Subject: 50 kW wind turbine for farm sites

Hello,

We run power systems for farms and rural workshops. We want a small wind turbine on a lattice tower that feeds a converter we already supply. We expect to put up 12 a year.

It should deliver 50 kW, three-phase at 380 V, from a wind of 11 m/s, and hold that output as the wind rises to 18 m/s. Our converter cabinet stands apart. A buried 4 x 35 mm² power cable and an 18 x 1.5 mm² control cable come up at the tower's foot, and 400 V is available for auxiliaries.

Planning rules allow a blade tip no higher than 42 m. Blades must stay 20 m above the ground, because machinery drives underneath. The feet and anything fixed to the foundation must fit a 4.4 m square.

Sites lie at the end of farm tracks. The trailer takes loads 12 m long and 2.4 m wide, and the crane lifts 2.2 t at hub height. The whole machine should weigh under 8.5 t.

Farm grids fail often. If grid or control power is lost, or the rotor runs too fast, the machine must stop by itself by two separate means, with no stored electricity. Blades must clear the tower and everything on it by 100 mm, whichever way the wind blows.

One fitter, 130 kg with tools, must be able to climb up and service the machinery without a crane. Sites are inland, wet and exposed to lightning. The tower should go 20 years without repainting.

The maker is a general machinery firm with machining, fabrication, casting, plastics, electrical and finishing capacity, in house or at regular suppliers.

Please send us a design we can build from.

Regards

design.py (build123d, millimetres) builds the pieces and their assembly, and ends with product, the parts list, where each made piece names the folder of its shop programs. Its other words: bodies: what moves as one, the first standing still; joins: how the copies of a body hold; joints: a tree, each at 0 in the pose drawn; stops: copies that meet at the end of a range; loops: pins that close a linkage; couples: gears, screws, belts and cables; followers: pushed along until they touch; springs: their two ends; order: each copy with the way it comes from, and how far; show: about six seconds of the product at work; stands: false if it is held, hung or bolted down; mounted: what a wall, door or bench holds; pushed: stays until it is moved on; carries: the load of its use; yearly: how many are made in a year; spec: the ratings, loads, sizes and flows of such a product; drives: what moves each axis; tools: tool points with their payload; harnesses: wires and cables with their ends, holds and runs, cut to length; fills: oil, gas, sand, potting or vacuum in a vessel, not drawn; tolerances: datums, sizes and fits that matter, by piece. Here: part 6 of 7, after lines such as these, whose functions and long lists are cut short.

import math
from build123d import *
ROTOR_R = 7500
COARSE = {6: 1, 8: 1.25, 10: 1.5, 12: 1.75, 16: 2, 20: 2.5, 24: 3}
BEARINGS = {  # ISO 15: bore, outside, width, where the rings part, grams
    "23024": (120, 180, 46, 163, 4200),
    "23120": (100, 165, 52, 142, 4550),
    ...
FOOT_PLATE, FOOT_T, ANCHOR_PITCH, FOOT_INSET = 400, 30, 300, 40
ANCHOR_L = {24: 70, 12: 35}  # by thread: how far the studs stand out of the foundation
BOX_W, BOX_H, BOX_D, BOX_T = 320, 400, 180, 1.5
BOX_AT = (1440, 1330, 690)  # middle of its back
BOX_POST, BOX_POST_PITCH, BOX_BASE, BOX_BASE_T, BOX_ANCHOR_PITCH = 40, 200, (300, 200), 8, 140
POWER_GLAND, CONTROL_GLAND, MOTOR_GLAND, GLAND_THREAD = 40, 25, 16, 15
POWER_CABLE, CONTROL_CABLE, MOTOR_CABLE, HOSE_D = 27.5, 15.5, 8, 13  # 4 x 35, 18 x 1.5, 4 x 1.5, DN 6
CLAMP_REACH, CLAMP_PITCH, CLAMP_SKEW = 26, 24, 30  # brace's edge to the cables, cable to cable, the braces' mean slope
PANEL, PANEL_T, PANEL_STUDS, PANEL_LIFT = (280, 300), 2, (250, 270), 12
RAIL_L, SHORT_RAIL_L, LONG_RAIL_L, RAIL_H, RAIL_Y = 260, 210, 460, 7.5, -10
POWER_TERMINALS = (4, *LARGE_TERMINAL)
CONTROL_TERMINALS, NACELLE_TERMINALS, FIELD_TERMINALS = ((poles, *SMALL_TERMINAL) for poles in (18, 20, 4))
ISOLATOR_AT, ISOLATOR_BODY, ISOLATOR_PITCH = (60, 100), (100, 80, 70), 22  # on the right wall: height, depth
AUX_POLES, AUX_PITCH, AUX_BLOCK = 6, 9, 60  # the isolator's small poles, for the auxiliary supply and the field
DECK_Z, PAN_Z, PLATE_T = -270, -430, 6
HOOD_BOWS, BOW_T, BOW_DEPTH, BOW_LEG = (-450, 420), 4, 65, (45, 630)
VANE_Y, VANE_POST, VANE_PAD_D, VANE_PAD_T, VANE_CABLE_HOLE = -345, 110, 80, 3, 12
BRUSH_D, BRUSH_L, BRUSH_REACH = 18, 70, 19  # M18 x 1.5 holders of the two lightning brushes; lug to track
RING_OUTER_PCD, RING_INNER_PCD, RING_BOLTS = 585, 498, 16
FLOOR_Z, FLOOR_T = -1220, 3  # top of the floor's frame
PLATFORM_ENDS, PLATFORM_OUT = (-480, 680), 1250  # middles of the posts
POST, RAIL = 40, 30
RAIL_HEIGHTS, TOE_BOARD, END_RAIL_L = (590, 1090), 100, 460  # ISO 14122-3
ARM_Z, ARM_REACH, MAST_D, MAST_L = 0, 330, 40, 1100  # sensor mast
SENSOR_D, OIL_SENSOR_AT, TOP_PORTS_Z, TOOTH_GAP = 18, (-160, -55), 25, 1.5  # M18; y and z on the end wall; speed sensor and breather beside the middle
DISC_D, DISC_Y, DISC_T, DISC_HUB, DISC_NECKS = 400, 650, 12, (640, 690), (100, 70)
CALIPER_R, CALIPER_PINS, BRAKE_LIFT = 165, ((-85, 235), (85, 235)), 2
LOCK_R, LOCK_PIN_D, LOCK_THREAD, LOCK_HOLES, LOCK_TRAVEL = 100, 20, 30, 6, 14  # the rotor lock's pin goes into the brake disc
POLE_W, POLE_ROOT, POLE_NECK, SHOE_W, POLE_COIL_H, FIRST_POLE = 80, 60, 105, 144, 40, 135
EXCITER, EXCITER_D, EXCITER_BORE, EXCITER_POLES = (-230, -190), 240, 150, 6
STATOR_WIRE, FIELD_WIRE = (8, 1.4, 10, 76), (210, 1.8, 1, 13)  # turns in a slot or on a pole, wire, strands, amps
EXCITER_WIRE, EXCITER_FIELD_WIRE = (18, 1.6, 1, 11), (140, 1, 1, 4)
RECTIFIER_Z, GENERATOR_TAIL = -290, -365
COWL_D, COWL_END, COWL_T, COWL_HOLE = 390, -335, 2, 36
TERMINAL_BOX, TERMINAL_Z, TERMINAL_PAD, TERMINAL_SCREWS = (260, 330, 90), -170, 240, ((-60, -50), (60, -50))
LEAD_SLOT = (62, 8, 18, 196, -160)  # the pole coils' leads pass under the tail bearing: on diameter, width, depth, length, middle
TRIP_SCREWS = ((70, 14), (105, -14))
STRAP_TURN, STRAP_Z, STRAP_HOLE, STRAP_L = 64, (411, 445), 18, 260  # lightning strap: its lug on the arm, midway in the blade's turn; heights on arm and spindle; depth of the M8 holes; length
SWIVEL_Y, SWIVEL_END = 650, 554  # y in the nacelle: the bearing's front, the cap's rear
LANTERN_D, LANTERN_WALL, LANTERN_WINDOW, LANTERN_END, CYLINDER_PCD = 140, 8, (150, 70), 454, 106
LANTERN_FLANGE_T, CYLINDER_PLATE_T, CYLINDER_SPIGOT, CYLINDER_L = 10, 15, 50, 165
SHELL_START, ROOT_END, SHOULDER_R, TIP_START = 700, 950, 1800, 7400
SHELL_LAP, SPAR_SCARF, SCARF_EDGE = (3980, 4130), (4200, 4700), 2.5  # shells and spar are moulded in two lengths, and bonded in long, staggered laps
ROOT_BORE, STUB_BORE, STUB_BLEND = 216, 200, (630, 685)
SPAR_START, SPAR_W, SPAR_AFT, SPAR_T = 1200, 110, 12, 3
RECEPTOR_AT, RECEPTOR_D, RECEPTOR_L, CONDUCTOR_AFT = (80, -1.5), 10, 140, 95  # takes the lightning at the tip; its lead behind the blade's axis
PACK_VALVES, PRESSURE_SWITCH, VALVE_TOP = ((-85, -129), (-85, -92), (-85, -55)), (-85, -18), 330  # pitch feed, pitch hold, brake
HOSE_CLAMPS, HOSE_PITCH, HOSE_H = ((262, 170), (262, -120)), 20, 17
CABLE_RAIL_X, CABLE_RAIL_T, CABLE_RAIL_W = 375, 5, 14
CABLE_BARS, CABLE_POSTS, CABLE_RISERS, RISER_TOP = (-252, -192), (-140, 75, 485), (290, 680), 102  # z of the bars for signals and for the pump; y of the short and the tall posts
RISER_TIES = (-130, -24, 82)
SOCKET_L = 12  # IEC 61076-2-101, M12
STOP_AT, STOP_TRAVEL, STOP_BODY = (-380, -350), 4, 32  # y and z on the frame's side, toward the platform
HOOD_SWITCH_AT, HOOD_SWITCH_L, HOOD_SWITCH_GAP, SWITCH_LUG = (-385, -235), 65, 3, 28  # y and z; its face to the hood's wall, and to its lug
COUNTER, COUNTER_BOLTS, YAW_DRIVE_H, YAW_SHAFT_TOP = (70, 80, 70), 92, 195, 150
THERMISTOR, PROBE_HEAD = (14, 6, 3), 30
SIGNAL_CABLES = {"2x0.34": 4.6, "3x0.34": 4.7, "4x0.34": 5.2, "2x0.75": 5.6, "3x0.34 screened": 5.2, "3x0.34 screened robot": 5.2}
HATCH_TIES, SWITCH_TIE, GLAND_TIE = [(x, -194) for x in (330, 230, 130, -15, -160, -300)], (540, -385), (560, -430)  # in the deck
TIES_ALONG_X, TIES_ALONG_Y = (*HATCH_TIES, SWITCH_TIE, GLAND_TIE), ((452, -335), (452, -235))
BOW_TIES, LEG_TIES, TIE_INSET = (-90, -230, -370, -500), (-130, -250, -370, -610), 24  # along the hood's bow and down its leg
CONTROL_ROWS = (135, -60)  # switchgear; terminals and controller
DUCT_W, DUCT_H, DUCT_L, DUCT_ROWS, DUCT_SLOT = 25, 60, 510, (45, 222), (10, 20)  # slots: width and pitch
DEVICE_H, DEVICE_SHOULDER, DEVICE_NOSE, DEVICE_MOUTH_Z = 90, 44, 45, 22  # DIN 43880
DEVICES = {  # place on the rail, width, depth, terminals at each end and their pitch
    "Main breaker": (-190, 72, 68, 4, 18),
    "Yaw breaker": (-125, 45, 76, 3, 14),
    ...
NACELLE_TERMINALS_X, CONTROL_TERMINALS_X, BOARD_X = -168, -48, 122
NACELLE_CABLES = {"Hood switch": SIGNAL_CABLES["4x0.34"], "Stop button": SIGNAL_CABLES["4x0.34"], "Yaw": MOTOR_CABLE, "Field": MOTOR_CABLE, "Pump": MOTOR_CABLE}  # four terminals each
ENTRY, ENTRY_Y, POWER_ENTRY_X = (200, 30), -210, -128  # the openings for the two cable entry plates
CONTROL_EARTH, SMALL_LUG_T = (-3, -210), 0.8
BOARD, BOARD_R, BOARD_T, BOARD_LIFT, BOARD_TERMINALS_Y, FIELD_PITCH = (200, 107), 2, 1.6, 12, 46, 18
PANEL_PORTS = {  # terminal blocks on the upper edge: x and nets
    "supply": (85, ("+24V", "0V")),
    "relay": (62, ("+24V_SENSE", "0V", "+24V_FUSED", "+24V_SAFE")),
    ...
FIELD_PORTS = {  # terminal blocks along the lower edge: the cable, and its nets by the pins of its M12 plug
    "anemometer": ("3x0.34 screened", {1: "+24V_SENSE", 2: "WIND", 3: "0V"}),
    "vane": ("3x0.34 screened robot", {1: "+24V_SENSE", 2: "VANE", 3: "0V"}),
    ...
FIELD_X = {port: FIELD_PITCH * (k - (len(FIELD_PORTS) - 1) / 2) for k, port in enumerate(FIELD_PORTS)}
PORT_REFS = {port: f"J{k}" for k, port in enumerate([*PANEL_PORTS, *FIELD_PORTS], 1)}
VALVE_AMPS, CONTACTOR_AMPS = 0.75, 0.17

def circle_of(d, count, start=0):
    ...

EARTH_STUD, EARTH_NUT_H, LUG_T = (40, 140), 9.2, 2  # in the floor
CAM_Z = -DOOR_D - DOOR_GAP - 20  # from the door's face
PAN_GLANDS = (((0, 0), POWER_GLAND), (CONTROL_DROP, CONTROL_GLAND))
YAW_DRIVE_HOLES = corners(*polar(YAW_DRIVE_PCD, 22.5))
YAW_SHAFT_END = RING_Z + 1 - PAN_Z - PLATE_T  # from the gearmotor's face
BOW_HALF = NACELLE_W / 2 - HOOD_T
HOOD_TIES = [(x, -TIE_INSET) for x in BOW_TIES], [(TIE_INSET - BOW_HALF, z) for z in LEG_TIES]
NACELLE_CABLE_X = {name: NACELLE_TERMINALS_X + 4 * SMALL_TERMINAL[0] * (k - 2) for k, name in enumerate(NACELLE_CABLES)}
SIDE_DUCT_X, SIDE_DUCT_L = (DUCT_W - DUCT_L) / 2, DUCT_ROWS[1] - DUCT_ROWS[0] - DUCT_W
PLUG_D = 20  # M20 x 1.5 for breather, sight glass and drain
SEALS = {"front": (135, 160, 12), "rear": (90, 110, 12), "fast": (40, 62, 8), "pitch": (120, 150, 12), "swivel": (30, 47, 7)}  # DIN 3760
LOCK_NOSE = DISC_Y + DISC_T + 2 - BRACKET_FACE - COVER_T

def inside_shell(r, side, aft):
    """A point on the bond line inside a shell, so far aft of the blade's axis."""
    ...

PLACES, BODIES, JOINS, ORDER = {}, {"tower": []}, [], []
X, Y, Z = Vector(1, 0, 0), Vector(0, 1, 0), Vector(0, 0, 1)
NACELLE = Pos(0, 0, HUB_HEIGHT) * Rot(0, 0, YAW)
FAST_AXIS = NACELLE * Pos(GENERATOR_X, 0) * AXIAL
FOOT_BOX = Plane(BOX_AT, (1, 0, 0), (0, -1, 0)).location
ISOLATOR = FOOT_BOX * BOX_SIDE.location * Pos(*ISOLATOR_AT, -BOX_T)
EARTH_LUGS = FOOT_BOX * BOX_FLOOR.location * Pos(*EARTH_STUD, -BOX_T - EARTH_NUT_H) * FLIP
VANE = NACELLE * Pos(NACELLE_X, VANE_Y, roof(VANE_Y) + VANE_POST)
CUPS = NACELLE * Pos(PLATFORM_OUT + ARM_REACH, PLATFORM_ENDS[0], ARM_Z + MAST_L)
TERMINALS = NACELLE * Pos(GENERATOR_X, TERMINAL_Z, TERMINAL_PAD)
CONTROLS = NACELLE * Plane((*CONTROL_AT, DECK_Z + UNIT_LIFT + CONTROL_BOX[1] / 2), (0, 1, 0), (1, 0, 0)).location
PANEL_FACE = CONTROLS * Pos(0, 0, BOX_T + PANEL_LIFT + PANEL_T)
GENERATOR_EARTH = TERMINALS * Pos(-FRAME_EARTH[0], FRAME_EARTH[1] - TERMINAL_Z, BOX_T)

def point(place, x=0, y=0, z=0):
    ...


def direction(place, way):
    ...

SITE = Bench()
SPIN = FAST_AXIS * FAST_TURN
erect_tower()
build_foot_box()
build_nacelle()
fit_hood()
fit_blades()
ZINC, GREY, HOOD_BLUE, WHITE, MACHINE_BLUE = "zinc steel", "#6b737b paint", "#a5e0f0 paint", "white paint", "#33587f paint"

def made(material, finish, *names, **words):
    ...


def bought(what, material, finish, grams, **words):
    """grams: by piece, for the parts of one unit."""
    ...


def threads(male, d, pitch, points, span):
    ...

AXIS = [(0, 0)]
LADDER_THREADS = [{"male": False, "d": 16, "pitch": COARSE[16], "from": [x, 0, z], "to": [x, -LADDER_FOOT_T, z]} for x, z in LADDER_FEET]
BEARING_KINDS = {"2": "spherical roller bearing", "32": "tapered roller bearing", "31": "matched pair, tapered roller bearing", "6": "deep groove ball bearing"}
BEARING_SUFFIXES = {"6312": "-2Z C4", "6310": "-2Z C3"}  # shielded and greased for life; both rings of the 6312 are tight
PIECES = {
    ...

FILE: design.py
    **made("copper winding", "copper", "Stator winding", "Field coil", "Exciter coil", "Exciter winding"),
    **made("aluminium A356", "aluminium", "Fan"),
    **made("aluminium 1050-H14", MACHINE_BLUE, "Exciter cowl"),
    **made("aluminium 1050-H14", WHITE, "Nose cap"),
    **made("steel DC01", MACHINE_BLUE, "Terminal box", "Terminal lid"),
    **made("structural steel S355", WHITE, "Hub barrel", "Hub arm", "Hub plate", "Hub neck", "Hub flange", "Nose ring", "Hub gusset", "Hub strut"),
    **made("ductile iron", WHITE, "Blade root"),
    **made("cast epoxy", WHITE, "Inner suction shell", "Outer suction shell", "Inner pressure shell", "Outer pressure shell", "Blade tip"),
    **made("cast epoxy", "#cfc9a6 plastic", "Inner spar", "Outer spar"),
    **{name: {"bought": name.replace("Bolt", "ISO4017"), "finish": ZINC} for name in PLACES if name.startswith("Bolt M")},
    **{name: {"bought": name.replace("Nut", "ISO7040"), "finish": ZINC} for name in PLACES if name.startswith("Nut M")},
    **{name: {"bought": name.replace("Key", "parallel key DIN 6885 A"), "material": "steel", "finish": "steel"} for name in PLACES if name.startswith("Key ")},
    "Case dowel": {"bought": "ISO2338 8x30"},
    **bought("lock washer DIN 5406 MB20", "steel", "steel", {"Main tab washer": 70}),
    **bought("lock washer DIN 5406 MB16", "steel", "steel", {"Pitch tab washer": 40}),
    **bought("grease nipple DIN 71412 A, M8x1", "steel", ZINC, {"Grease nipple": 5}, threads=threads(True, 8, 1, AXIS, (0, -5.5))),
    "Sheet screw": {"bought": "TAPPING 4.2x9.5"},
    **{f"Anchor stud M{d}": {"bought": f"ROD M{d}x{length}", "finish": ZINC} for d, length in ANCHOR_L.items()},
    **bought("shoulder screw ISO 7379 16x16 M12", "steel", "blackened steel", {"Link pin": 80}, threads=threads(True, 12, 1.75, AXIS, (0, -18))),
    **bought("shoulder screw ISO 7379 20x80 M16", "steel", "blackened steel", {"Guide pin": 300}, threads=threads(True, 16, 2, AXIS, (0, -22))),
    **bought("shoulder screw ISO 7379 10x12 M8", "steel", "blackened steel", {"Strut pin": 22}, threads=threads(True, 8, 1.25, AXIS, (0, -13))),
    **bought("index plunger M30x2 with rest position, hardened pin 20, stroke 14", "steel", "blackened steel", {"Rotor lock": 190, "Rotor lock pin": 290}),
    **bought("earthing brush, sprung copper-graphite, in a holder M18x1.5", "brass", "brass", {"Lightning brush": 160}, threads=threads(True, BRUSH_D, 1.5, AXIS, (4, BRUSH_REACH + PLATE_T))),
    **bought("weld-on bow handle 140 x 50, bar 12", "steel", HOOD_BLUE, {"Hood handle": 195}),
    **bought("weld-on butt hinge 400 x 80 x 2", "steel", ZINC, {"Floor hinge leaf": 380, "Trapdoor hinge leaf": 310}),
    **bought("locknut DIN 981 KM20, M100x2", "steel", "steel", {"Main locknut": 700}, threads=threads(False, 100, 2, AXIS, (0, 18))),
    **bought("locknut DIN 981 KM16, M80x2", "steel", "steel", {"Pitch locknut": 400}, threads=threads(False, 80, 2, AXIS, (0, 15))),
    **bought("fall-arrest rail ladder 5.88 m with brackets and rail coupler, galvanised", "steel", ZINC, {"Ladder": 37000}, threads=LADDER_THREADS),
    **bought("fall-arrest rail ladder 5.4 m with brackets and end stop, galvanised", "steel", ZINC, {"Top ladder": 34000}, threads=LADDER_THREADS),
    **bought("slewing ring bearing, four-point, race 544, 105 teeth module 6, sealed", "steel", "blackened steel", {"Slewing outer ring": 25000, "Slewing inner ring": 18000}),
    **bought("geared motor 400 V 0.37 kW, double worm size 63/130, 1500:1, 950 Nm, self-locking, holds 1750 Nm", "cast iron", MACHINE_BLUE, {"Yaw gearmotor": 58000, "Yaw shaft": 4600}),
    **bought("floating disc brake caliper, spring-applied, hydraulic release cylinder 80 bar, 5.5 kN, one round and one slotted guide", "cast iron", "#b3261e paint", {"Caliper": 22000, "Brake piston": 1300}),
    **bought("jaw coupling hub size 55, bore 35", "cast iron", "cast iron", {"Gearbox coupling hub": 4200}),
    **bought("jaw coupling hub size 55, bore 55", "cast iron", "cast iron", {"Generator coupling hub": 3600}),
    **bought("jaw coupling spider size 55, 98 Shore A, 685 Nm", "rubber PU", "#c0281e plastic", {"Coupling spider": 150}),
    **bought("hydraulic cylinder 63/28 x 80, 160 bar, with stroke sensor", "steel", "blackened steel", {"Pitch cylinder": 4800, "Pitch piston": 1400}),
    **bought("hydraulic power pack 400 V 0.37 kW, 80 bar, 10 l, with accumulator and 24 V valves", "steel", GREY, {"Power pack": 38000}),
    **bought("hydraulic dump valve G1/4, plunger-operated, with detent", "steel", ZINC, {"Trip valve": 1200, "Trip plunger": 45}),
    **bought("wave spring washer 109 x 99 x 0.6 for ball bearings, 500 N at 3 mm", "spring steel", "blackened steel", {"Wave spring": 8}, flexible=True),
    **bought("rotating rectifier, six diodes 25 A 800 V", "aluminium", "aluminium", {"Rectifier": 500}),
    **bought("weld-on hinge leaf 40 mm, tapped M6", "steel", ZINC, {"Hinge pin half": 75}, threads=threads(False, 6, 1, AXIS, (0, -16))),
    **bought("weld-on hinge leaf 40 mm, bore 8", "steel", ZINC, {"Hinge socket half": 65}),
    **bought("shoulder screw ISO 7379 8x40 M6", "stainless steel", "stainless steel", {"Hinge pin": 23}, threads=threads(True, 6, 1, AXIS, (0, -11))),
    **bought("ribbed plug for square tube 40 x 3", "LDPE", "white plastic", {"Post plug": 12}),
    **bought("weld-on hook latch with spring detent", "steel", ZINC, {"Latch base": 160, "Latch hook": 180}),
    **bought("gas strut 22/10, 700 N, stroke 180, strapped shut for fitting", "steel", "black paint", {"Strut rod": 300, "Strut tube": 450}),
    **bought("wind vane sensor 24 V 0.5 W with clamp socket", "aluminium", "aluminium", {"Vane body": 150, "Vane": 130}),
    **bought("cup anemometer sensor 24 V 0.5 W with clamp socket", "aluminium", "aluminium", {"Anemometer body": 200, "Cups": 70}),
    **bought("quarter-turn cam lock, square key", "zinc", "chrome", {"Lock housing": 80, "Lock spindle": 50}),
    **bought("lock cam 35 mm, square 8", "steel", ZINC, {"Lock cam": 22}),
    **bought("panel nut M22x1.5", "brass", "nickel", {"Panel nut": 12}, threads=threads(False, 22, 1.5, AXIS, (0, 5))),
    **bought("push-on handle, square 8, padlockable", "PA6-GF30 V0", "light grey plastic", {"Isolator handle": 45}),

    **bought("load-break isolator switch, 400 V, 3 poles 125 A and 6 poles 25 A, side-operated", "PA6-GF30 V0", "dark grey plastic", {"Isolator": 820, "Isolator shaft": 40}),
    **bought("twin girder cable clip for flanges 4 to 8, cables 28 and 16", "steel", ZINC, {"Cable clamp": 100}),
    **bought("vent grille 130 x 400", "ASA", "black plastic", {"Vent grille": 70}),
    **bought("EPDM sealing strip 10 x 10, self-adhesive", "rubber EPDM", "black rubber", {"Hood seal": 260}),
    **bought("EPDM edge gasket 10 mm", "rubber EPDM", "black rubber", {"Door gasket": 80}),
    **bought("EPDM edge gasket 8 mm", "rubber EPDM", "black rubber", {"Lid gasket": 100}),
    **bought("snap bush for a 12 mm hole, bore 9", "PA6", "black plastic", {"Roof bush": 1}),
    **bought("DIN rail 35 x 7.5 x 260, slotted", "steel", ZINC, {"DIN rail": 85}),
    **bought("DIN rail 35 x 7.5 x 210, slotted", "steel", ZINC, {"Short DIN rail": 70}),
    **bought("DIN rail 35 x 7.5 x 460, slotted", "steel", ZINC, {"Long DIN rail": 150}),
    **bought("terminal block with rail clip and end clamps, 3 + PE, 35 mm2, 125 A 1000 V", "PA6-GF30 V0", "grey plastic", {"Power terminals": 280}),
    **bought("terminal block with rail clip and end clamps, 17 + PE, 2.5 mm2, 24 A 800 V", "PA6-GF30 V0", "grey plastic", {"Control terminals": 170}),
    **bought("terminal block with rail clip and end clamps, 18 + 2 PE, 2.5 mm2, 24 A 800 V", "PA6-GF30 V0", "grey plastic", {"Nacelle terminals": 190}),
    **bought("terminal block with rail clip and end clamps, 4 poles, 2.5 mm2, 24 A 800 V", "PA6-GF30 V0", "grey plastic", {"Field terminals": 50}),
    **bought("miniature circuit breaker with rail clip, 3 + N, C 6 A 400 V, 10 kA", "PA6-GF30 V0", "light grey plastic", {"Main breaker": 460}),
    **bought("motor circuit breaker with rail clip, 3-pole 400 V, 0.9 to 1.25 A", "PA6-GF30 V0", "light grey plastic", {"Yaw breaker": 260}),
    **bought("motor circuit breaker with rail clip, 3-pole 400 V, 1 to 1.6 A", "PA6-GF30 V0", "light grey plastic", {"Pump breaker": 260}),
    **bought("reversing contactor with rail clip, interlocked, 400 V 9 A, coils 24 V 4 W", "PA6-GF30 V0", "dark grey plastic", {"Yaw contactor": 680}),
    **bought("contactor with rail clip, 3-pole 400 V 9 A, coil 24 V 4 W", "PA6-GF30 V0", "dark grey plastic", {"Pump contactor": 320}),
    **bought("power supply with rail clip, 230 V to 24 V 4.2 A, class II, fused", "PC-ABS V0", "dark grey plastic", {"Power supply": 270}),
    **bought("safety relay with rail clip, two channels, monitored reset, 24 V 2 W, contacts 6 A", "PA6-GF30 V0", "yellow plastic", {"Safety relay": 200}),
    **bought("circuit board carrier 107 x 200 with rail clip", "PA6 V0", "green plastic", {"Board carrier": 95}),
    **bought("slotted wiring duct 25 x 60 x 510 with cover, self-adhesive", "PVC", "grey plastic", {"Wiring duct": 140}),
    **bought("slotted wiring duct 25 x 60 x 152 with cover, self-adhesive", "PVC", "grey plastic", {"Side duct": 42}),
    **bought("snap-in cable entry plate 200 x 30, six grommets, IP65", "TPE", "grey plastic", {"Power entry": 95}),
    **bought("snap-in cable entry plate 200 x 30, ten grommets with screen contact, IP65", "TPE", "grey plastic", {"Signal entry": 95}),
    **bought("emergency stop switch 22 mm, latching, two break contacts 24 V 2 A, M12 socket", "PA6-GF30 V0", "yellow plastic", {"Stop switch": 35, "Stop button": 20}),
    **bought("inductive safety switch M18x1, range 5 mm, two outputs 24 V 0.1 A, M12 socket", "brass", "nickel", {"Hood switch": 80}, threads=threads(True, SENSOR_D, 1, AXIS, (4, HOOD_SWITCH_L))),
    **bought("thin nut M18x1", "brass", "nickel", {"Switch nut": 10}, threads=threads(False, SENSOR_D, 1, AXIS, (0, 5))),
    **bought("gear tooth speed sensor M18x1.5, 24 V 0.3 W, M12 socket", "stainless steel", "stainless steel", {"Speed sensor": 100}, threads=threads(True, SENSOR_D, 1.5, AXIS, (0, -12))),
    **bought("temperature sensor Pt1000, M18x1.5, 5 V, M12 socket", "stainless steel", "stainless steel", {"Oil sensor": 90}, threads=threads(True, SENSOR_D, 1.5, AXIS, (0, -12))),
    **bought("PTC thermistor DIN 44081 for class F windings, 5 V, epoxy bead with leads", "cast epoxy", "black plastic", {"Thermistor": 1}),
    **bought("geared cam limit switch 50:1, two break contacts 24 V 1 A, M12 socket", "PA6-GF30", "yellow plastic", {"Twist counter": 380, "Counter shaft": 20}),
    **bought("cable gland M16x1.5 for 4 to 7 mm, IP68", "brass", "nickel", {"Sensor gland": 64}, threads=threads(True, MOTOR_GLAND, 1.5, AXIS, (0, -GLAND_THREAD))),
    **bought("twin hose clamp DIN 3015-3 for 13 mm, on a weld plate", "steel", ZINC, {"Hose clamp": 75}),
    **bought("filtered breather M20x1.5", "brass", "brass", {"Breather": 90}, threads=threads(True, PLUG_D, 1.5, AXIS, (0, -12))),
    **bought("oil sight glass M20x1.5", "brass", "brass", {"Sight glass": 45}, threads=threads(True, PLUG_D, 1.5, AXIS, (0, -12))),
    **bought("magnetic drain plug M20x1.5", "steel", ZINC, {"Drain plug": 70}, threads=threads(True, PLUG_D, 1.5, AXIS, (0, -12))),
}
for number, (bore, outside, _, parting, grams) in BEARINGS.items():
    share = (outside**2 - parting**2) / (outside**2 - bore**2)
    kind = next(words for start, words in BEARING_KINDS.items() if number.startswith(start))
    PIECES |= bought(f"{kind} {number}" + BEARING_SUFFIXES.get(number, ""), "steel", "steel", {f"Bearing {number} inner": round((1 - share) * grams), f"Bearing {number} outer": round(share * grams)})
for place, (bore, outside, width) in SEALS.items():
    PIECES |= bought(f"shaft seal DIN 3760 {bore}x{outside}x{width}", "rubber NBR", "black rubber", {f"{place.capitalize()} seal": bore})
for size in (POWER_GLAND, CONTROL_GLAND, MOTOR_GLAND):
    PIECES |= bought(f"cable gland M{size}x1.5, IP68", "brass", "nickel", {f"Gland M{size}": 4 * size}, threads=threads(True, size, 1.5, AXIS, (0, -GLAND_THREAD)))
    PIECES |= bought(f"gland locknut M{size}x1.5", "brass", "nickel", {f"Gland nut M{size}": size / 2}, threads=threads(False, size, 1.5, AXIS, (0, 5)))
for _, size in PAN_GLANDS:
    PIECES |= bought(f"cable gland M{size}x1.5 with stainless mesh support grip, IP68", "brass", "nickel", {f"Grip gland M{size}": 6 * size}, threads=threads(True, size, 1.5, AXIS, (0, -GLAND_THREAD)))
PIECES["Slewing outer ring"]["threads"] = threads(False, 12, COARSE[12], circle_of(RING_OUTER_PCD, RING_BOLTS, 180 / RING_BOLTS), (0, 25))
PIECES["Lock housing"]["threads"] = threads(True, 22, 1.5, AXIS, (0, CAM_Z + 2))
PIECES["Lock spindle"]["threads"] = threads(False, 6, COARSE[6], AXIS, (CAM_Z - 3.5, CAM_Z + 12))
PIECES["Isolator"]["threads"] = threads(True, 22, 1.5, AXIS, (0, 8))
PIECES["Stop switch"]["threads"] = threads(True, 22, 1.5, AXIS, (0, STOP_BODY - 10))
PIECES["Stop button"]["finish"] = "#c0281e plastic"
PIECES["Yaw gearmotor"]["threads"] = threads(False, 12, COARSE[12], YAW_DRIVE_HOLES, (0, 24)) + threads(False, 6, COARSE[6], circle_of(COUNTER_BOLTS, 2), (YAW_DRIVE_H, YAW_DRIVE_H - 14))
PIECES["Yaw shaft"]["threads"] = threads(False, 10, COARSE[10], AXIS, (YAW_SHAFT_END + 1, YAW_SHAFT_END + 26))
PIECES["Rotor lock"]["threads"] = threads(True, LOCK_THREAD, 2, AXIS, (0, LOCK_NOSE + 1))
PIECES["Trip valve"]["threads"] = threads(False, 6, COARSE[6], TRIP_SCREWS, (COWL_END, COWL_END - 14))
PIECES["Pitch piston"]["threads"] = threads(True, 20, 1.5, AXIS, (SWIVEL_END - LANTERN_END, SWIVEL_END - LANTERN_END + 24))


def placed(name, piece):
    return [place * piece for place in PLACES[name]]


# ================================================================ cables and hoses
PHASES = {"U": "brown", "V": "black", "W": "grey"}
AMPS = STATOR_WIRE[3]
BURIED_RISE, EARTH_REACH, POLE_LINKS_Z = BOX_AT[2] - BOX_H / 2 - 8, 100, -70
M12_COLOURS = {1: "brown", 2: "white", 3: "blue", 4: "black"}  # IEC 60947-5-2
WIRED = "@control panel"


def wire_end(copy, by, place, at, out, **words):
    return {"on": copy, "by": by, "at": point(place, *at), "out": direction(place, out), **words}


def terminal_end(piece, copy, sizes, shift=0, side=-1):
    """The mouths on one side of a terminal row; shift counts poles from its middle."""
    _, pitch, length, _, _, mouth_z = sizes
    place = PLACES[piece][copy - 1]
    return wire_end(f"{piece}-{copy}", "ferrule", place, (shift * pitch, side * length / 2, mouth_z), Y * side, row=direction(place, X), pitch=pitch)


def isolator_end(side):
    return wire_end("Isolator-1", "ferrule", ISOLATOR, (side * ISOLATOR_BODY[0] / 2, 0, -ISOLATOR_BODY[2] / 2), X * side, row=direction(ISOLATOR, Z), pitch=ISOLATOR_PITCH)


def aux_end(side):
    """The isolator's small poles."""
    middle = -ISOLATOR_BODY[2] - AUX_POLES * AUX_PITCH / 2
    return wire_end("Isolator-1", "ferrule", ISOLATOR, (side * AUX_BLOCK / 2, 0, middle), X * side, row=direction(ISOLATOR, Z), pitch=AUX_PITCH)


def earth_end(lug, out):
    return wire_end("Bolt M8x35-1", "ring M8", EARTH_LUGS, (0, 0, lug * LUG_T), out, row=direction(EARTH_LUGS, Z))


def buried_end(gland):
    """Under its gland the cable goes into the ground, and on to the converter."""
    return {"by": "open", "at": [*gland["at"][:2], 0], "out": [0, 0, 1]}


def earth_lead(name, copy, place, edge, top):
    """IEC 62305-3: 50 mm2 of copper, welded to the plate and led down to the earth ring in the foundation."""
    ground = {"by": "open", "at": point(place, edge + EARTH_REACH), "out": [0, 0, 1]}
    return leads(name, WIRED, wire_end(copy, "weld", place, (edge - 20, 0, top), Z), [190], ground, [["PE", "start.1", "end.1", "50 mm2 flex green-yellow"]])


def gland_hold(thread, copy, kind="Gland"):
    place = PLACES[f"{kind} M{thread}"][copy - 1]
    return {"by": f"{kind} M{thread}-{copy}", "at": point(place, z=9), "along": direction(place, Z)}


def three_phases(circuit, amps):
    return [*([f"{circuit} {phase}", str(k), str(k), colour, amps] for k, (phase, colour) in enumerate(PHASES.items(), 1)), ["PE", "4", "4", "green-yellow"]]


def phase_wires(circuit, start, end, size, amps):
    return [[f"{circuit} {phase}", f"{start}.{k}", f"{end}.{k}", f"{size} {colour}", amps] for k, (phase, colour) in enumerate(PHASES.items(), 1)]


def leads(name, after, start, run, end, wires):
    return {"name": name, "after": after, "ends": {"start": start, "end": end}, "runs": [["start", *run, "end"]], "wires": wires}


def coils_in_series(name, after, source, run, fork, piece, copies, tail, lengths, size, amps, holds=(), link_hold=None):
    """Two leads that part at the fork for the first and the last coil, and links from end to end and from start to start in turn, so that the poles alternate."""
    net, (first, last, link) = name.upper(), lengths

    def coil_end(copy, side):
        return wire_end(f"{piece}-{copy}", "solder", PLACES[piece][copy - 1], (tail[0], side * tail[1], tail[2]), -X)

    feed = {
        "name": f"{name} leads",
        "after": after,
        "ends": {"source": source, "first": coil_end(copies[0], -1), "last": coil_end(copies[-1], -1)},
        "holds": {"fork": {"at": point(fork), "along": direction(fork, X)}, **dict(holds)},
        "runs": [["source", *run, "fork"], ["fork", first, "first"], ["fork", last, "last"]],
        "wires": [[f"{net}+", "source.1", "first.1", size, amps], [f"{net}-", "source.2", "last.1", size, amps]],
    }
    links = []
    for k, pair in enumerate(zip(copies, copies[1:]), 1):
        a, b = (coil_end(copy, 1 if k % 2 else -1) for copy in pair)
        run, held = ([link, "band", link], {"holds": {"band": link_hold(a, b)}}) if link_hold else ([link], {})
        links.append(leads(f"{name} link {k}", after, a, run, b, [[f"{net} {k}", "start.1", "end.1", size, amps]]) | held)
    return [feed, *links]


def band_on_shaft(a, b):
    """Glass tape round the shaft, midway between two ends on the pole wheel, so that their link can't fly out."""
    middle = (SPIN.inverse() * Pos((Vector(*a["at"]) + Vector(*b["at"])) / 2)).position
    place = SPIN * Rot(0, 0, math.degrees(math.atan2(middle.Y, middle.X)))
    return {"by": "tape", "on": "Generator shaft-1", "at": point(place, LEAD_SLOT[0] / 2 + 2, 0, POLE_LINKS_Z), "along": direction(place, Y)}


def down_conductor(k):
    """IEC 61400-24: from the tip's receptor to the iron root, bonded to the suction shell behind the spar."""
    place, stations = PLACES["Blade root"][k - 1], range(TIP_START - 300, SPAR_START, -465)
    holds = {f"resin {n}": {"by": "glue", "on": f"{'Outer' if r > SHELL_LAP[1] else 'Inner'} suction shell-{k}", "at": point(place, *(inside_shell(r, -1, CONDUCTOR_AFT) + Y * 7)), "along": direction(place, Z)}
             for n, r in enumerate(stations, 1)}
    start, end = wire_end(f"Receptor-{k}", "weld", place, (*RECEPTOR_AT, ROTOR_R - RECEPTOR_L), -Z), wire_end(f"Blade root-{k}", "weld", place, (STUB_BORE / 2, 0, ROOT_END - 40), -X)
    return leads(f"Down conductor {k}", f"Receptor-{k}", start, [280, *tied(holds, *holds), 660], end, [[f"LIGHTNING {k}", "start.1", "end.1", "25 mm2 flex black"]]) | {"holds": holds}


def blade_strap(k):
    """Leads the lightning past the pitch bearings; its slack hangs toward the hub and takes up the blade's turn."""
    bolts = [(f"Bolt M8x16-{n}", PLACES["Bolt M8x16"][n - 1]) for n in (2 * k + 1, 2 * k)]  # on the spindle and on the arm; the first copy is the generator's
    start, end = (wire_end(copy, "ring M8", place, (0, 0, -LUG_T), -X, row=direction(place, Z)) for copy, place in bolts)
    return leads(f"Blade strap {k}", WIRED, start, [STRAP_L], end, [[f"LIGHTNING {k}", "start.1", "end.1", "25 mm2 flex black"]])


def tie(copy, at, along, place=NACELLE):
    return {"tie": copy, "at": point(place, *at), "along": direction(place, along)}


def deck_tie(spot, lift=3):
    return tie("Deck-1", (*spot, DECK_Z + lift), X if spot in TIES_ALONG_X else Y)


def rail_tie(y, z=CABLE_BARS[0], off=8):
    """On a bar of the cable rail, or on one of its tall posts."""
    return tie("Cable rail-1", (CABLE_RAIL_X + off, y, z), Y if z in CABLE_BARS else Z)


def tied(holds, *names):
    """These holds in turn, with the length of a straight run between each two."""
    return [names[0], *(stop for a, b in zip(names, names[1:]) for stop in (round(math.dist(holds[a]["at"], holds[b]["at"])) + 1, b))]


def numbered(name, first, last):
    return [f"{name} {k}" for k in range(first, last + 1)]


def entry_hold(plate, x):
    return {"by": f"{plate} entry-1", "at": point(CONTROLS, x, ENTRY_Y), "along": direction(CONTROLS, Z), "after": WIRED}


def m12_end(piece, seat, out, **words):
    return wire_end(f"{piece}-1", "M12 4", PLACES[piece][0], Vector(seat) + out * SOCKET_L, out, **words)


def device_port(name, side, first, last):
    """Terminals on the panel, as an end and its place there."""
    x, _, _, poles, pitch = DEVICES[name]
    spot = Vector(x + pitch * (first + last - poles - 1) / 2, CONTROL_ROWS[0] + side * DEVICE_H / 2, RAIL_H + DEVICE_MOUTH_Z)
    return wire_end(f"{name}-1", "ferrule", PANEL_FACE, spot, Y * side, row=direction(PANEL_FACE, X), pitch=pitch), spot


def strip_port(piece, copy, sizes, first, last, side=1):
    end = terminal_end(piece, copy, sizes, (first + last - sizes[0] - 1) / 2, side)
    return end, (PANEL_FACE.inverse() * Pos(*end["at"])).position


def tower_port(first, last):
    return strip_port("Control terminals", 2, CONTROL_TERMINALS, first, last)


def nacelle_port(first, last, side=1):
    return strip_port("Nacelle terminals", 1, NACELLE_TERMINALS, first, last, side)


def board_end(port):
    return {"board": "Controller-1", "ref": PORT_REFS[port], "out": direction(PANEL_FACE, Y if port in PANEL_PORTS else -Y)}


def board_port(port):
    return board_end(port), Vector(BOARD_X + PANEL_PORTS[port][0], CONTROL_ROWS[1] + BOARD_TERMINALS_Y + 5, RAIL_H + BOARD_LIFT + BOARD_T + 5)


def duct_way(spot):
    """Through the slot that lies nearest to a terminal: a point before it, and one in the middle of the duct."""
    x, row = DUCT_SLOT[1] * round(spot.X / DUCT_SLOT[1]), DUCT_ROWS[spot.Y > CONTROL_ROWS[0]]
    return [Vector(x, row + math.copysign(off, spot.Y - row), DUCT_H / 2) for off in (DUCT_W / 2 + 2, 0)]


def panel_loom(name, start, end, nets, size):
    """Single wires from terminal to terminal through the ducts; the side duct joins the two long ones."""
    (_, a), (_, b) = start, end
    into, out_of = duct_way(a), duct_way(b)[::-1]
    rows = [into[1].Y, out_of[0].Y]
    turns = [*into, *(Vector(SIDE_DUCT_X, y, DUCT_H / 2) for y in rows if rows[0] != rows[1]), *out_of]
    length = sum((q - p).length for p, q in zip([a, *turns], [*turns, b])) - 5 * len(turns)
    wires = [[net, f"start.{k}", f"end.{k}", f"{size} {WIRE_COLOURS.get(net, WIRE_COLOURS[size])}", NET_AMPS.get(net, SIGNAL_AMPS)] for k, net in enumerate(nets, 1)]
    run = {"via": ["start", round(length), *(point(PANEL_FACE, *turn) for turn in turns), "end"], "dressed": True}
    if sum(abs(q.X - p.X) for p, q in zip(turns, turns[1:])) > length / 2:
        run["in"] = f"Wiring duct-{DUCT_ROWS.index(rows[0]) + 1}"
    return {"name": f"{name} wires", "after": "Side duct-1", "ends": {"start": start[0], "end": end[0]}, "runs": [run], "wires": wires}


def board_loom(port, end):
    return panel_loom(f"Controller {port}", board_port(port), end, PANEL_PORTS[port][1], "0.75 mm2")


def phases(circuit):
    return [f"{circuit} {phase}" for phase in PHASES]


def nacelle_cable(name, user, kind, cores, *run, holds=(), after=WIRED):
    """From four of the nacelle's terminals through the entry plate."""
    first = 4 * list(NACELLE_CABLES).index(name) + 1
    return {
        "name": f"{name} cable",
        "after": after,
        "ends": {"box": nacelle_port(first, first + 3, -1)[0] | {"after": WIRED}, "user": user},
        "holds": {"entry": entry_hold("Power", NACELLE_CABLE_X[name]), **dict(holds)},
        "runs": [["box", 150, "entry", *run, "user"]],
        "cables": [{"kind": f"{kind} cable", "d": NACELLE_CABLES[name], "from": "box", "to": "user", "cores": cores}],
    }


def m12_cores(nets):
    """nets: by the plug's pins, in the order of the terminals."""
    return [[net, str(k), str(pin), M12_COLOURS[pin], min(NET_AMPS.get(net, SIGNAL_AMPS) for net in nets.values())] for k, (pin, net) in enumerate(nets.items(), 1)]


def signal_cable(port, start, end):
    kind, nets = FIELD_PORTS[port]
    return {"kind": f"{kind} cable", "d": SIGNAL_CABLES[kind], "from": start, "to": end, "cores": m12_cores(nets)}


def sensor_harness(name, after, users, holds, runs):
    """Cables from the controller's lower edge, through the entry plate, to the users of its ports."""
    return {
        "name": f"{name} harness",
        "after": after,
        "ends": {f"{port} terminals": board_end(port) | {"after": WIRED} for port in users} | users,
        "holds": {f"{port} entry": entry_hold("Signal", BOARD_X + FIELD_X[port]) for port in users} | holds,
        "runs": [*([f"{port} terminals", 120, f"{port} entry"] for port in users), *runs],
        "cables": [signal_cable(port, f"{port} terminals", port) for port in users],
    }


def bow_tie(spot):
    x, z = spot
    return tie("Hood bow-1", (x, BOW_T / 2 + 3, z), X if spot in HOOD_TIES[0] else Z, PLACES["Hood bow"][0])


def hood_plug(out, mates):
    """One half of the pair on the bow's leg, where the hood parts from the nacelle."""
    return wire_end("Hood bow-1", "M12 4", PLACES["Hood bow"][0], (TIE_INSET - BOW_HALF, BOW_T / 2 + 9, sum(LEG_TIES[-2:]) / 2), out, mates=mates)


def vane_lead():
    """Down through the post, and along the hood's rear bow."""
    holds = {f"tie {k}": bow_tie(spot) for k, spot in enumerate([*HOOD_TIES[0], *HOOD_TIES[1][:-1]], 1)}
    under_roof = [point(VANE, z=-VANE_POST - drop) for drop in (0, 30)]
    return {
        "name": "Vane lead",
        "after": "Vane body-1",
        "ends": {"vane": wire_end("Vane body-1", "lead", VANE, (0, 0, 0), -Z), "plug": hood_plug(Z, "Rear harness.vane") | {"fitted_in_place": True}},
        "holds": holds,
        "runs": [["vane", 295, *under_roof, *tied(holds, *numbered("tie", 1, 4)), 147, *tied(holds, *numbered("tie", 5, 7)), 83, "plug"]],
        "cables": [signal_cable("vane", "vane", "plug")],
    }


def rear_harness():
    """To the twist counter, and on past the hinge to the hood; through the deck and along the platform's rail to the anemometer."""
    beside, behind = PLATFORM_ENDS[0] + 3, PLATFORM_ENDS[0] - 3
    users = {
        "anemometer": m12_end("Anemometer body", (0, MAST_D / 2 + 5, 2), Y, exit=[0, 0, -1], after=WIRED, fitted_in_place=True),
        "vane": hood_plug(-Z, "Vane lead.plug"),
        "twist": m12_end("Twist counter", (0, COUNTER[1] / 2, COUNTER[2] / 2), Y),
    }
    holds = {
        "rail": rail_tie(-75),
        **{f"hatch {k}": deck_tie(spot, 4.5) for k, spot in enumerate(HATCH_TIES, 1)},
        "hood": bow_tie(HOOD_TIES[1][-1]),
        **{f"deck {k}": deck_tie(spot) for k, spot in enumerate((*TIES_ALONG_Y[::-1], GLAND_TIE), 1)},
        "gland": {"by": "Sensor gland-1", "at": point(PLACES["Sensor gland"][0], z=9), "along": [0, 0, 1]},
        **{f"knee rail {k}": tie("Short rail-1", (x, behind - RAIL / 2, FLOOR_Z + RAIL_HEIGHTS[0]), X) for k, x in enumerate((920, 1130), 1)},
        **{f"post {k}": tie("Mast post-1", (PLATFORM_OUT, beside + POST / 2, ARM_Z - drop), Z) for k, drop in enumerate((500, 230), 1)},
        "arm": tie("Mast arm-1", (PLATFORM_OUT + ARM_REACH / 2, beside + POST / 2, ARM_Z - POST / 2), X),
        **{f"mast {k}": tie("Sensor mast-1", (0, MAST_D / 2 + 3, z), Z, CUPS) for k, z in enumerate((-960, -560, -160), 1)},
    }
    return sensor_harness("Rear", "Twist counter-1", users, holds, [
        *([f"{port} entry", length, "rail"] for port, length in zip(users, (130, 140, 155))),
        ["rail", 164, point(NACELLE, 390, -160, -258), *tied(holds, *numbered("hatch", 1, 3)), 195, "twist"],
        [*tied(holds, *numbered("hatch", 3, 6)), 365, "hood", 83, "vane"],
        ["rail", 185, "deck 1", 102, "deck 2", 165, "deck 3", 165, "gland", 455, point(NACELLE, 790, -480, -520), "knee rail 1", 212, "knee rail 2", 220, "post 1", 272, "post 2", 305, "arm", 265,
         "mast 1", 402, "mast 2", 402, "mast 3", 170, "anemometer"],
    ])


def front_harness():
    """Along the cable rail to the gearbox, and up its first tall post to the pitch cylinder and the power pack."""
    sockets = zip(("feed valve", "hold valve", "brake valve", "pressure"), (*PACK_VALVES, PRESSURE_SWITCH))
    pack = {port: m12_end("Power pack", (*spot, VALVE_TOP), Z, keyed="marker sleeves and stepped lengths") for port, spot in sockets}
    users = {"oil": m12_end("Oil sensor", (0, 0, PROBE_HEAD), Z), "speed": m12_end("Speed sensor", (0, 0, PROBE_HEAD), Z, exit=direction(NACELLE, X)),
             "stroke": m12_end("Pitch cylinder", (0, 0, -CYLINDER_L), -Z), **pack}
    holds = {
        "rail 1": rail_tie(200, off=12),
        **{f"rail {k}": rail_tie(y) for k, y in enumerate((330, 455, 600), 2)},
        **{f"{riser} {k}": rail_tie(y, z, off) for riser, y, off in zip(("rear riser", "front riser"), CABLE_RISERS, (10, 6)) for k, z in enumerate(RISER_TIES, 1)},
    }
    return sensor_harness("Front", "Power pack-1", users, holds, [
        *([f"{port} entry", length, "rail 1"] for port, length in zip(users, (220, 200, 185, 170, 155, 140, 130))),
        [*tied(holds, *numbered("rail", 1, 4)), 305, "oil"],
        ["rail 4", 170, *tied(holds, *numbered("front riser", 1, 3)), 395, "speed"],
        ["rail 1", 175, *tied(holds, *numbered("rear riser", 1, 3))],
        ["rear riser 1", 325, point(NACELLE, 330, 210, -10), "stroke"],
        *(["rear riser 3", length, port] for port, length in zip(pack, (145, 170, 200, 245))),
    ])


def hose(name, port, user, *run, **words):
    return {
        "name": f"{name} hose",
        "after": "@control box",
        "ends": {"pack": wire_end("Power pack-1", "fitting", PLACES["Power pack"][0], (-110, *port), -X), "user": user},
        "runs": [["pack", *run, "user"]],
        "cables": [{"kind": "hydraulic hose DN6", "d": HOSE_D, "from": "pack", "to": "user"}],
        **words,
    }


def trip_hose(name, port, side, first, last):
    """Along the deck in the two clamps, and over the yaw drive to the underside of the trip valve."""
    holds = {f"clamp {k}": {"by": f"Hose clamp-{k}", "at": point(place, side * HOSE_PITCH / 2, 0, HOSE_H), "along": direction(place, Y)} for k, place in enumerate(PLACES["Hose clamp"], 1)}
    valve = wire_end("Trip valve-1", "fitting", FAST_AXIS, (105, -24, COWL_END - 36 - 15 * side), -Y)
    over = [point(NACELLE, x + 15 * side, y - 15 * side, z) for x, y, z in ((240, -230, -150), (100, -350, -95), (-200, -370, -95))]
    return hose(name, port, valve, first, "clamp 1", round(math.dist(*HOSE_CLAMPS)) + 1, "clamp 2", last, *over, holds=holds)


def tower_cable(name, terminals, thread, head_box, offset, head_run, foot_run, cable, **head):
    """It hangs on the tower's axis, where it takes up the twist, and is clamped down the far face from the horizontal frame on."""
    clamps = [place * Rot(0, 0, -CLAMP_SKEW) * Pos(offset, 0, CLAMP_REACH) for place in PLACES["Cable clamp"]]
    clamped = [stop for k, (a, b) in enumerate(zip(clamps, clamps[1:-1]), 2) for stop in (round((a.position - b.position).length) + 4, f"clamp {k}")]
    holds = {"girdle": gland_hold(thread, 1), "foot box": gland_hold(thread, 2), "pan": gland_hold(thread, 1, "Grip gland"), "head box": head_box}
    holds |= {f"clamp {k}": {"by": f"Cable clamp-{k}", "at": point(place), "along": direction(place, Y)} for k, place in enumerate(clamps, 1)}
    return {
        "name": f"{name} cable",
        "ends": {"head": terminal_end(f"{name} terminals", 2, terminals) | head, "foot": terminal_end(f"{name} terminals", 1, terminals)},
        "holds": holds,
        "runs": [["head", *head_run, "clamp 1", *clamped, *foot_run, "foot"]],
        "cables": [{"from": "head", "to": "foot", **cable}],
    }


YAW_AMPS, PUMP_AMPS, SWITCHED_AMPS = 1.1, 1.1, len(PACK_VALVES) * VALVE_AMPS + 2 * CONTACTOR_AMPS
MAINS, FIELD = ["L1", "L2", "L3", "N"], ["FIELD+", "FIELD-"]
TOWER_NETS = [*(f"AUX {line}" for line in MAINS), *FIELD, "STOP A1", "STOP B1", "STOP A2", "STOP B2", "RESET", "ENABLE", *PANEL_PORTS["tower"][1]]
SIGNAL_AMPS = 0.05
NET_AMPS = {
    **dict.fromkeys([*MAINS, *TOWER_NETS[:4]], 2.8), **dict.fromkeys(FIELD, EXCITER_FIELD_WIRE[3]),
    **dict.fromkeys(phases("YAW") + phases("YAW FEED"), YAW_AMPS), **dict.fromkeys(phases("PUMP") + phases("PUMP FEED"), PUMP_AMPS),
    **dict.fromkeys(["PITCH_FEED", "PITCH_HOLD", "BRAKE"], VALVE_AMPS), **dict.fromkeys(["YAW_CW", "YAW_CCW", "PUMP"], CONTACTOR_AMPS),
    "+24V": 3.2, "0V": 3.2, "+24V_FUSED": SWITCHED_AMPS, "+24V_SAFE": SWITCHED_AMPS, "+24V_SENSE": 0.6,
}
WIRE_COLOURS = {"1.5 mm2": "black", "0.75 mm2": "blue", "N": "light blue", "AUX N": "light blue", "0V>PE": "green-yellow"}  # IEC 60204-1
CONTROL_CORES = [*([net, str(k), str(k), "black", NET_AMPS[net] if k <= 6 else SIGNAL_AMPS] for k, net in enumerate(TOWER_NETS, 1)), ["PE", "18", "18", "green-yellow"]]
HARNESSES = [
    tower_cable("Power", POWER_TERMINALS, POWER_GLAND, gland_hold(POWER_GLAND, 4), 0,
                [150, "head box", 875, point(NACELLE, 110, -130, 100), point(NACELLE, 60, 0, -230), "pan", 14865, "girdle", 1725],
                [1530, "clamp 10", 1000, point(FOOT_BOX, -200, -480, -50), "foot box", 166],
                {"kind": "4x35 torsion cable", "d": POWER_CABLE, "cores": three_phases("GEN", AMPS)}),
    tower_cable("Control", CONTROL_TERMINALS, CONTROL_GLAND, entry_hold("Power", CONTROL_TERMINALS_X), -CLAMP_PITCH,
                [157, "head box", 680, point(NACELLE, 375, -95, -220), point(NACELLE, 150, 70, -225), "pan", 14885, "girdle", 1690],
                [1530, "clamp 10", 1260, point(FOOT_BOX, -190, -540, -85), "foot box", 176],
                {"kind": "18x1.5 robot cable", "d": CONTROL_CABLE, "cores": CONTROL_CORES}, after=WIRED),
    nacelle_cable("Hood switch", m12_end("Hood switch", (0, 0, HOOD_SWITCH_L), Z, keyed="marker sleeve"), "4x0.34", m12_cores({2: "HOOD A", 4: "HOOD B", 1: "+24V_SENSE", 3: "0V"}),
                  235, point(NACELLE, 425, -325, -225), "tie", 100, holds={"tie": deck_tie(SWITCH_TIE)}, after="Switch nut-1"),
    nacelle_cable("Stop button", m12_end("Stop switch", (0, 0, STOP_BODY), Z, keyed="marker sleeve"), "4x0.34", m12_cores({2: "STOP A1", 4: "STOP B1", 1: "HOOD A", 3: "HOOD B"}),
                  375, point(NACELLE, 405, -320, -225), point(NACELLE, 415, -385, -290), after="Panel nut-3"),
    nacelle_cable("Yaw", wire_end("Yaw gearmotor-1", "screw", PLACES["Yaw gearmotor"][0], (350, 95, 190), X), "4x1.5", three_phases("YAW", YAW_AMPS), 135),
    nacelle_cable("Field", terminal_end("Field terminals", 1, FIELD_TERMINALS), "4x1.5",
                  [[net, str(k), str(k), "black", EXCITER_FIELD_WIRE[3] if net in FIELD else SIGNAL_AMPS] for k, net in enumerate([*FIELD, *PANEL_PORTS["winding"][1]], 1)],
                  790, point(NACELLE, 290, -170, 20), "gland", 157, holds={"gland": gland_hold(MOTOR_GLAND, 1)}),
    nacelle_cable("Pump", wire_end("Power pack-1", "screw", PLACES["Power pack"][0], (-130, 80, 250), -Z), "4x1.5", three_phases("PUMP", PUMP_AMPS),
                  225, point(NACELLE, 375, -172, -200), "tie 1", 252, "tie 2", 252, "tie 3", 240, holds={f"tie {k}": rail_tie(y, CABLE_BARS[1], -7) for k, y in enumerate((-60, 190, 440), 1)}),
    vane_lead(),
    rear_harness(),
    front_harness(),
    panel_loom("Incoming", tower_port(1, 4), device_port("Main breaker", 1, 1, 4), TOWER_NETS[:4], "1.5 mm2"),
    panel_loom("Yaw supply", device_port("Main breaker", -1, 1, 3), device_port("Yaw breaker", 1, 1, 3), MAINS[:3], "1.5 mm2"),
    panel_loom("Pump supply", device_port("Yaw breaker", 1, 1, 3), device_port("Pump breaker", 1, 1, 3), MAINS[:3], "1.5 mm2"),
    panel_loom("Control supply", device_port("Main breaker", -1, 3, 4), device_port("Power supply", 1, 1, 2), MAINS[2:], "1.5 mm2"),
    *(panel_loom(f"{motor} feed", device_port(f"{motor} breaker", -1, 1, 3), device_port(f"{motor} contactor", 1, 1, 3), phases(f"{motor.upper()} FEED"), "1.5 mm2") for motor in ("Yaw", "Pump")),
    panel_loom("Yaw motor", device_port("Yaw contactor", -1, 1, 3), nacelle_port(9, 11), phases("YAW"), "1.5 mm2"),
    panel_loom("Pump motor", device_port("Pump contactor", -1, 1, 3), nacelle_port(17, 19), phases("PUMP"), "1.5 mm2"),
    panel_loom("Field", tower_port(5, 6), nacelle_port(13, 14), FIELD, "1.5 mm2"),
    panel_loom("Bonding", device_port("Power supply", -1, 4, 4), nacelle_port(20, 20), ["0V>PE"], "1.5 mm2"),
    panel_loom("Hood chain", nacelle_port(1, 2), nacelle_port(7, 8), ["HOOD A", "HOOD B"], "0.75 mm2"),
    panel_loom("Stop chain", nacelle_port(5, 6), tower_port(7, 8), TOWER_NETS[6:8], "0.75 mm2"),
    panel_loom("Safety relay", tower_port(9, 12), device_port("Safety relay", -1, 1, 4), TOWER_NETS[8:12], "0.75 mm2"),
    board_loom("supply", device_port("Power supply", -1, 2, 3)),
    board_loom("relay", device_port("Safety relay", 1, 1, 4)),
    board_loom("pump", device_port("Pump contactor", -1, 4, 5)),
    board_loom("yaw", device_port("Yaw contactor", -1, 4, 6)),
    board_loom("tower", tower_port(13, 17)),
    board_loom("hood", nacelle_port(3, 4)),
    board_loom("winding", nacelle_port(15, 16)),
    leads("Box earth", WIRED, tower_port(18, 18)[0], [235, *(point(PANEL_FACE, 8, CONTROL_ROWS[1] + y, z) for y, z in ((40, 50), (0, 55), (-70, 30)))],
          wire_end("Bolt M6x10-1", "ring M6", CONTROLS, (*CONTROL_EARTH, BOX_T + PANEL_LIFT), Y, row=direction(CONTROLS, Z)), [["PE", "start.1", "end.1", "2.5 mm2 green-yellow"]]),
    hose("Pitch", (-120, 235), wire_end("Pitch cylinder-1", "fitting", PLACES["Pitch cylinder"][0], (0, 48, -30), Y), 450, point(NACELLE, 340, 370, 80), point(NACELLE, 270, 400, 180)),
    hose("Brake", (-60, 235), wire_end("Caliper-1", "fitting", FAST_AXIS, (-85, CALIPER_R, DISC_Y - 120), -X), 630, point(NACELLE, 260, 500, 115)),
    trip_hose("Trip", (-135, 200), 1, 345, 840),
    trip_hose("Dump", (-90, 200), -1, 385, 795),
    leads("Isolator links", "Door gasket-1", terminal_end("Power terminals", 1, POWER_TERMINALS, -0.5, 1), [335, point(FOOT_BOX, 40, 175, 80)], isolator_end(1),
          phase_wires("GEN", "start", "end", "35 mm2 flex", AMPS)),
    leads("Earth link", "Nut M8-1", terminal_end("Power terminals", 1, POWER_TERMINALS, 1.5, 1), [380, *(point(FOOT_BOX, -40, y, z) for y, z in ((55, 85), (0, 125), (-150, 140)))], earth_end(0, -X),
          [["PE", "start.1", "end.1", "35 mm2 flex green-yellow"]]),
    {
        "name": "Buried power cable",
        "ends": {"ground": buried_end(gland_hold(POWER_GLAND, 3)), "isolator": isolator_end(-1), "earth": earth_end(1, X),
                 "jacket": {"by": "strip", "at": point(PLACES["Gland M40"][2], z=-35), "along": [0, 0, 1]}},
        "holds": {"gland": gland_hold(POWER_GLAND, 3)},
        "runs": [["ground", BURIED_RISE, "gland", 44, "jacket"], ["jacket", 178, "isolator"], ["jacket", 185, point(FOOT_BOX, 110, -120, 105), point(FOOT_BOX, 100, -165, 140), "earth"]],
        "cables": [{"kind": "4x35 cable", "d": POWER_CABLE, "from": "ground", "to": "jacket", "cores": three_phases("GEN", AMPS)}],
        "wires": [*phase_wires("GEN", "jacket", "isolator", "35 mm2 flex", AMPS), ["PE", "jacket.4", "earth.1", "35 mm2 flex green-yellow"]],
    },
    {
        "name": "Buried control cable",
        "ends": {"ground": buried_end(gland_hold(CONTROL_GLAND, 3)), "isolator": aux_end(-1), "box": terminal_end("Control terminals", 1, CONTROL_TERMINALS, AUX_POLES / 2, 1),
                 "jacket": {"by": "strip", "at": point(PLACES["Gland M25"][2], z=-35), "along": [0, 0, 1]}},
        "holds": {"gland": gland_hold(CONTROL_GLAND, 3)},
        "runs": [["ground", BURIED_RISE, "gland", 44, "jacket"], {"via": ["jacket", 285, point(FOOT_BOX, -20, -70, 100), "isolator"], "cover": "ties"},
                 {"via": ["jacket", 560, point(FOOT_BOX, -110, 50, 140), point(FOOT_BOX, -25, 135, 110), point(FOOT_BOX, 40, 110, 45), "box"], "cover": "ties"}],
        "cables": [{"kind": "18x1.5 cable", "d": CONTROL_CABLE, "from": "ground", "to": "jacket", "cores": CONTROL_CORES}],
        "wires": [[net, f"jacket.{k}", f"isolator.{k}" if k <= AUX_POLES else f"box.{k - AUX_POLES}", f"1.5 mm2 {colour}", *amps] for k, (net, _, _, colour, *amps) in enumerate(CONTROL_CORES, 1)],
    },
    leads("Auxiliary links", "Door gasket-1", terminal_end("Control terminals", 1, CONTROL_TERMINALS, (AUX_POLES - CONTROL_TERMINALS[0]) / 2, 1), [140], aux_end(1),
          [[net, f"start.{k}", f"end.{k}", f"1.5 mm2 {WIRE_COLOURS.get(net, 'black')}", NET_AMPS[net]] for k, net in enumerate(TOWER_NETS[:AUX_POLES], 1)]),
    leads("Generator earth", "@rail of generator", terminal_end("Power terminals", 2, POWER_TERMINALS, 1.5, 1), [112],
          wire_end("Bolt M8x16-1", "ring M8", GENERATOR_EARTH, (0, 0, 0), -Y, row=direction(GENERATOR_EARTH, Z)), [["PE", "start.1", "end.1", "16 mm2 silicone green-yellow"]]),
    *(down_conductor(k) for k in (1, 2, 3)),
    *(blade_strap(k) for k in (1, 2, 3)),
    *(earth_lead(f"Leg earth {k}", f"Foot plate-{k}", place, FOOT_PLATE / 2, FOOT_T) for k, place in enumerate(PLACES["Foot plate"], 1)),
    earth_lead("Foot box earth", "Box base-1", PLACES["Box base"][0] * Rot(0, 0, 180) * Pos(0, 70), BOX_BASE[0] / 2, BOX_BASE_T),
    leads("Stator leads", "@rail of generator", wire_end("Stator winding-1", "weld", FAST_AXIS, (0, 175, TERMINAL_SCREWS[0][1] + 4), Y, row=direction(FAST_AXIS, X), pitch=8),
          [330, *(point(TERMINALS, *at) for at in ((0, 124, 0), (-55, 124, 50), (-115, 60, 45)))], terminal_end("Power terminals", 2, POWER_TERMINALS, -0.5, 1),
          phase_wires("GEN", "start", "end", "16 mm2 silicone", AMPS)),

    leads("Exciter leads", "Rectifier-1", wire_end("Exciter winding-1", "solder", FAST_AXIS, (0, 58, EXCITER[0] - 24), -Z, row=direction(FAST_AXIS, X), pitch=5),
          [26.5], wire_end("Rectifier-1", "solder", FAST_AXIS, (0, 58, RECTIFIER_Z + 8), Z, row=direction(FAST_AXIS, X), pitch=5),
          phase_wires("EXCITER", "start", "end", "1.5 mm2 silicone", EXCITER_WIRE[3])),
    *coils_in_series("Pole", "Field coil-4", wire_end("Rectifier-1", "solder", SPIN, (35, 0, RECTIFIER_Z + 8), Z, row=direction(SPIN, Y), pitch=5, after="Rectifier-1"),
                     [63, "resin 1", 95, "resin 2", 76], SPIN * Pos(42, 0, POLE_LINKS_Z),
                     "Field coil", (3, 2, 1, 4), (-125, 32, POLE_COIL_H / 2), (72, 100, 90), "1.5 mm2 silicone red", FIELD_WIRE[3],
                     {f"resin {k}": {"by": "glue", "on": "Generator shaft-1", "at": point(SPIN, 17, 0, z), "along": direction(SPIN, Z)} for k, z in enumerate((EXCITER[0] + 5, EXCITER[0] + 100), 1)}, band_on_shaft),
    *coils_in_series("Field", "@rail of generator", terminal_end("Field terminals", 1, FIELD_TERMINALS, -1, 1),
                     [440, *(point(TERMINALS, *at) for at in ((-90, 80, 28), (-30, 105, 25), (-5, 108, 0))), *(point(FAST_AXIS, *at) for at in ((10, 198, -70), (45, 165, -115), (10, 155, -240)))],
                     FAST_AXIS * Rot(0, 0, 90) * Pos(130, 0, -268), "Exciter coil", (2, 1, 6, 5, 4, 3), (-35, 14, 12), (70, 100, 125), "1 mm2 silicone red", EXCITER_FIELD_WIRE[3]),
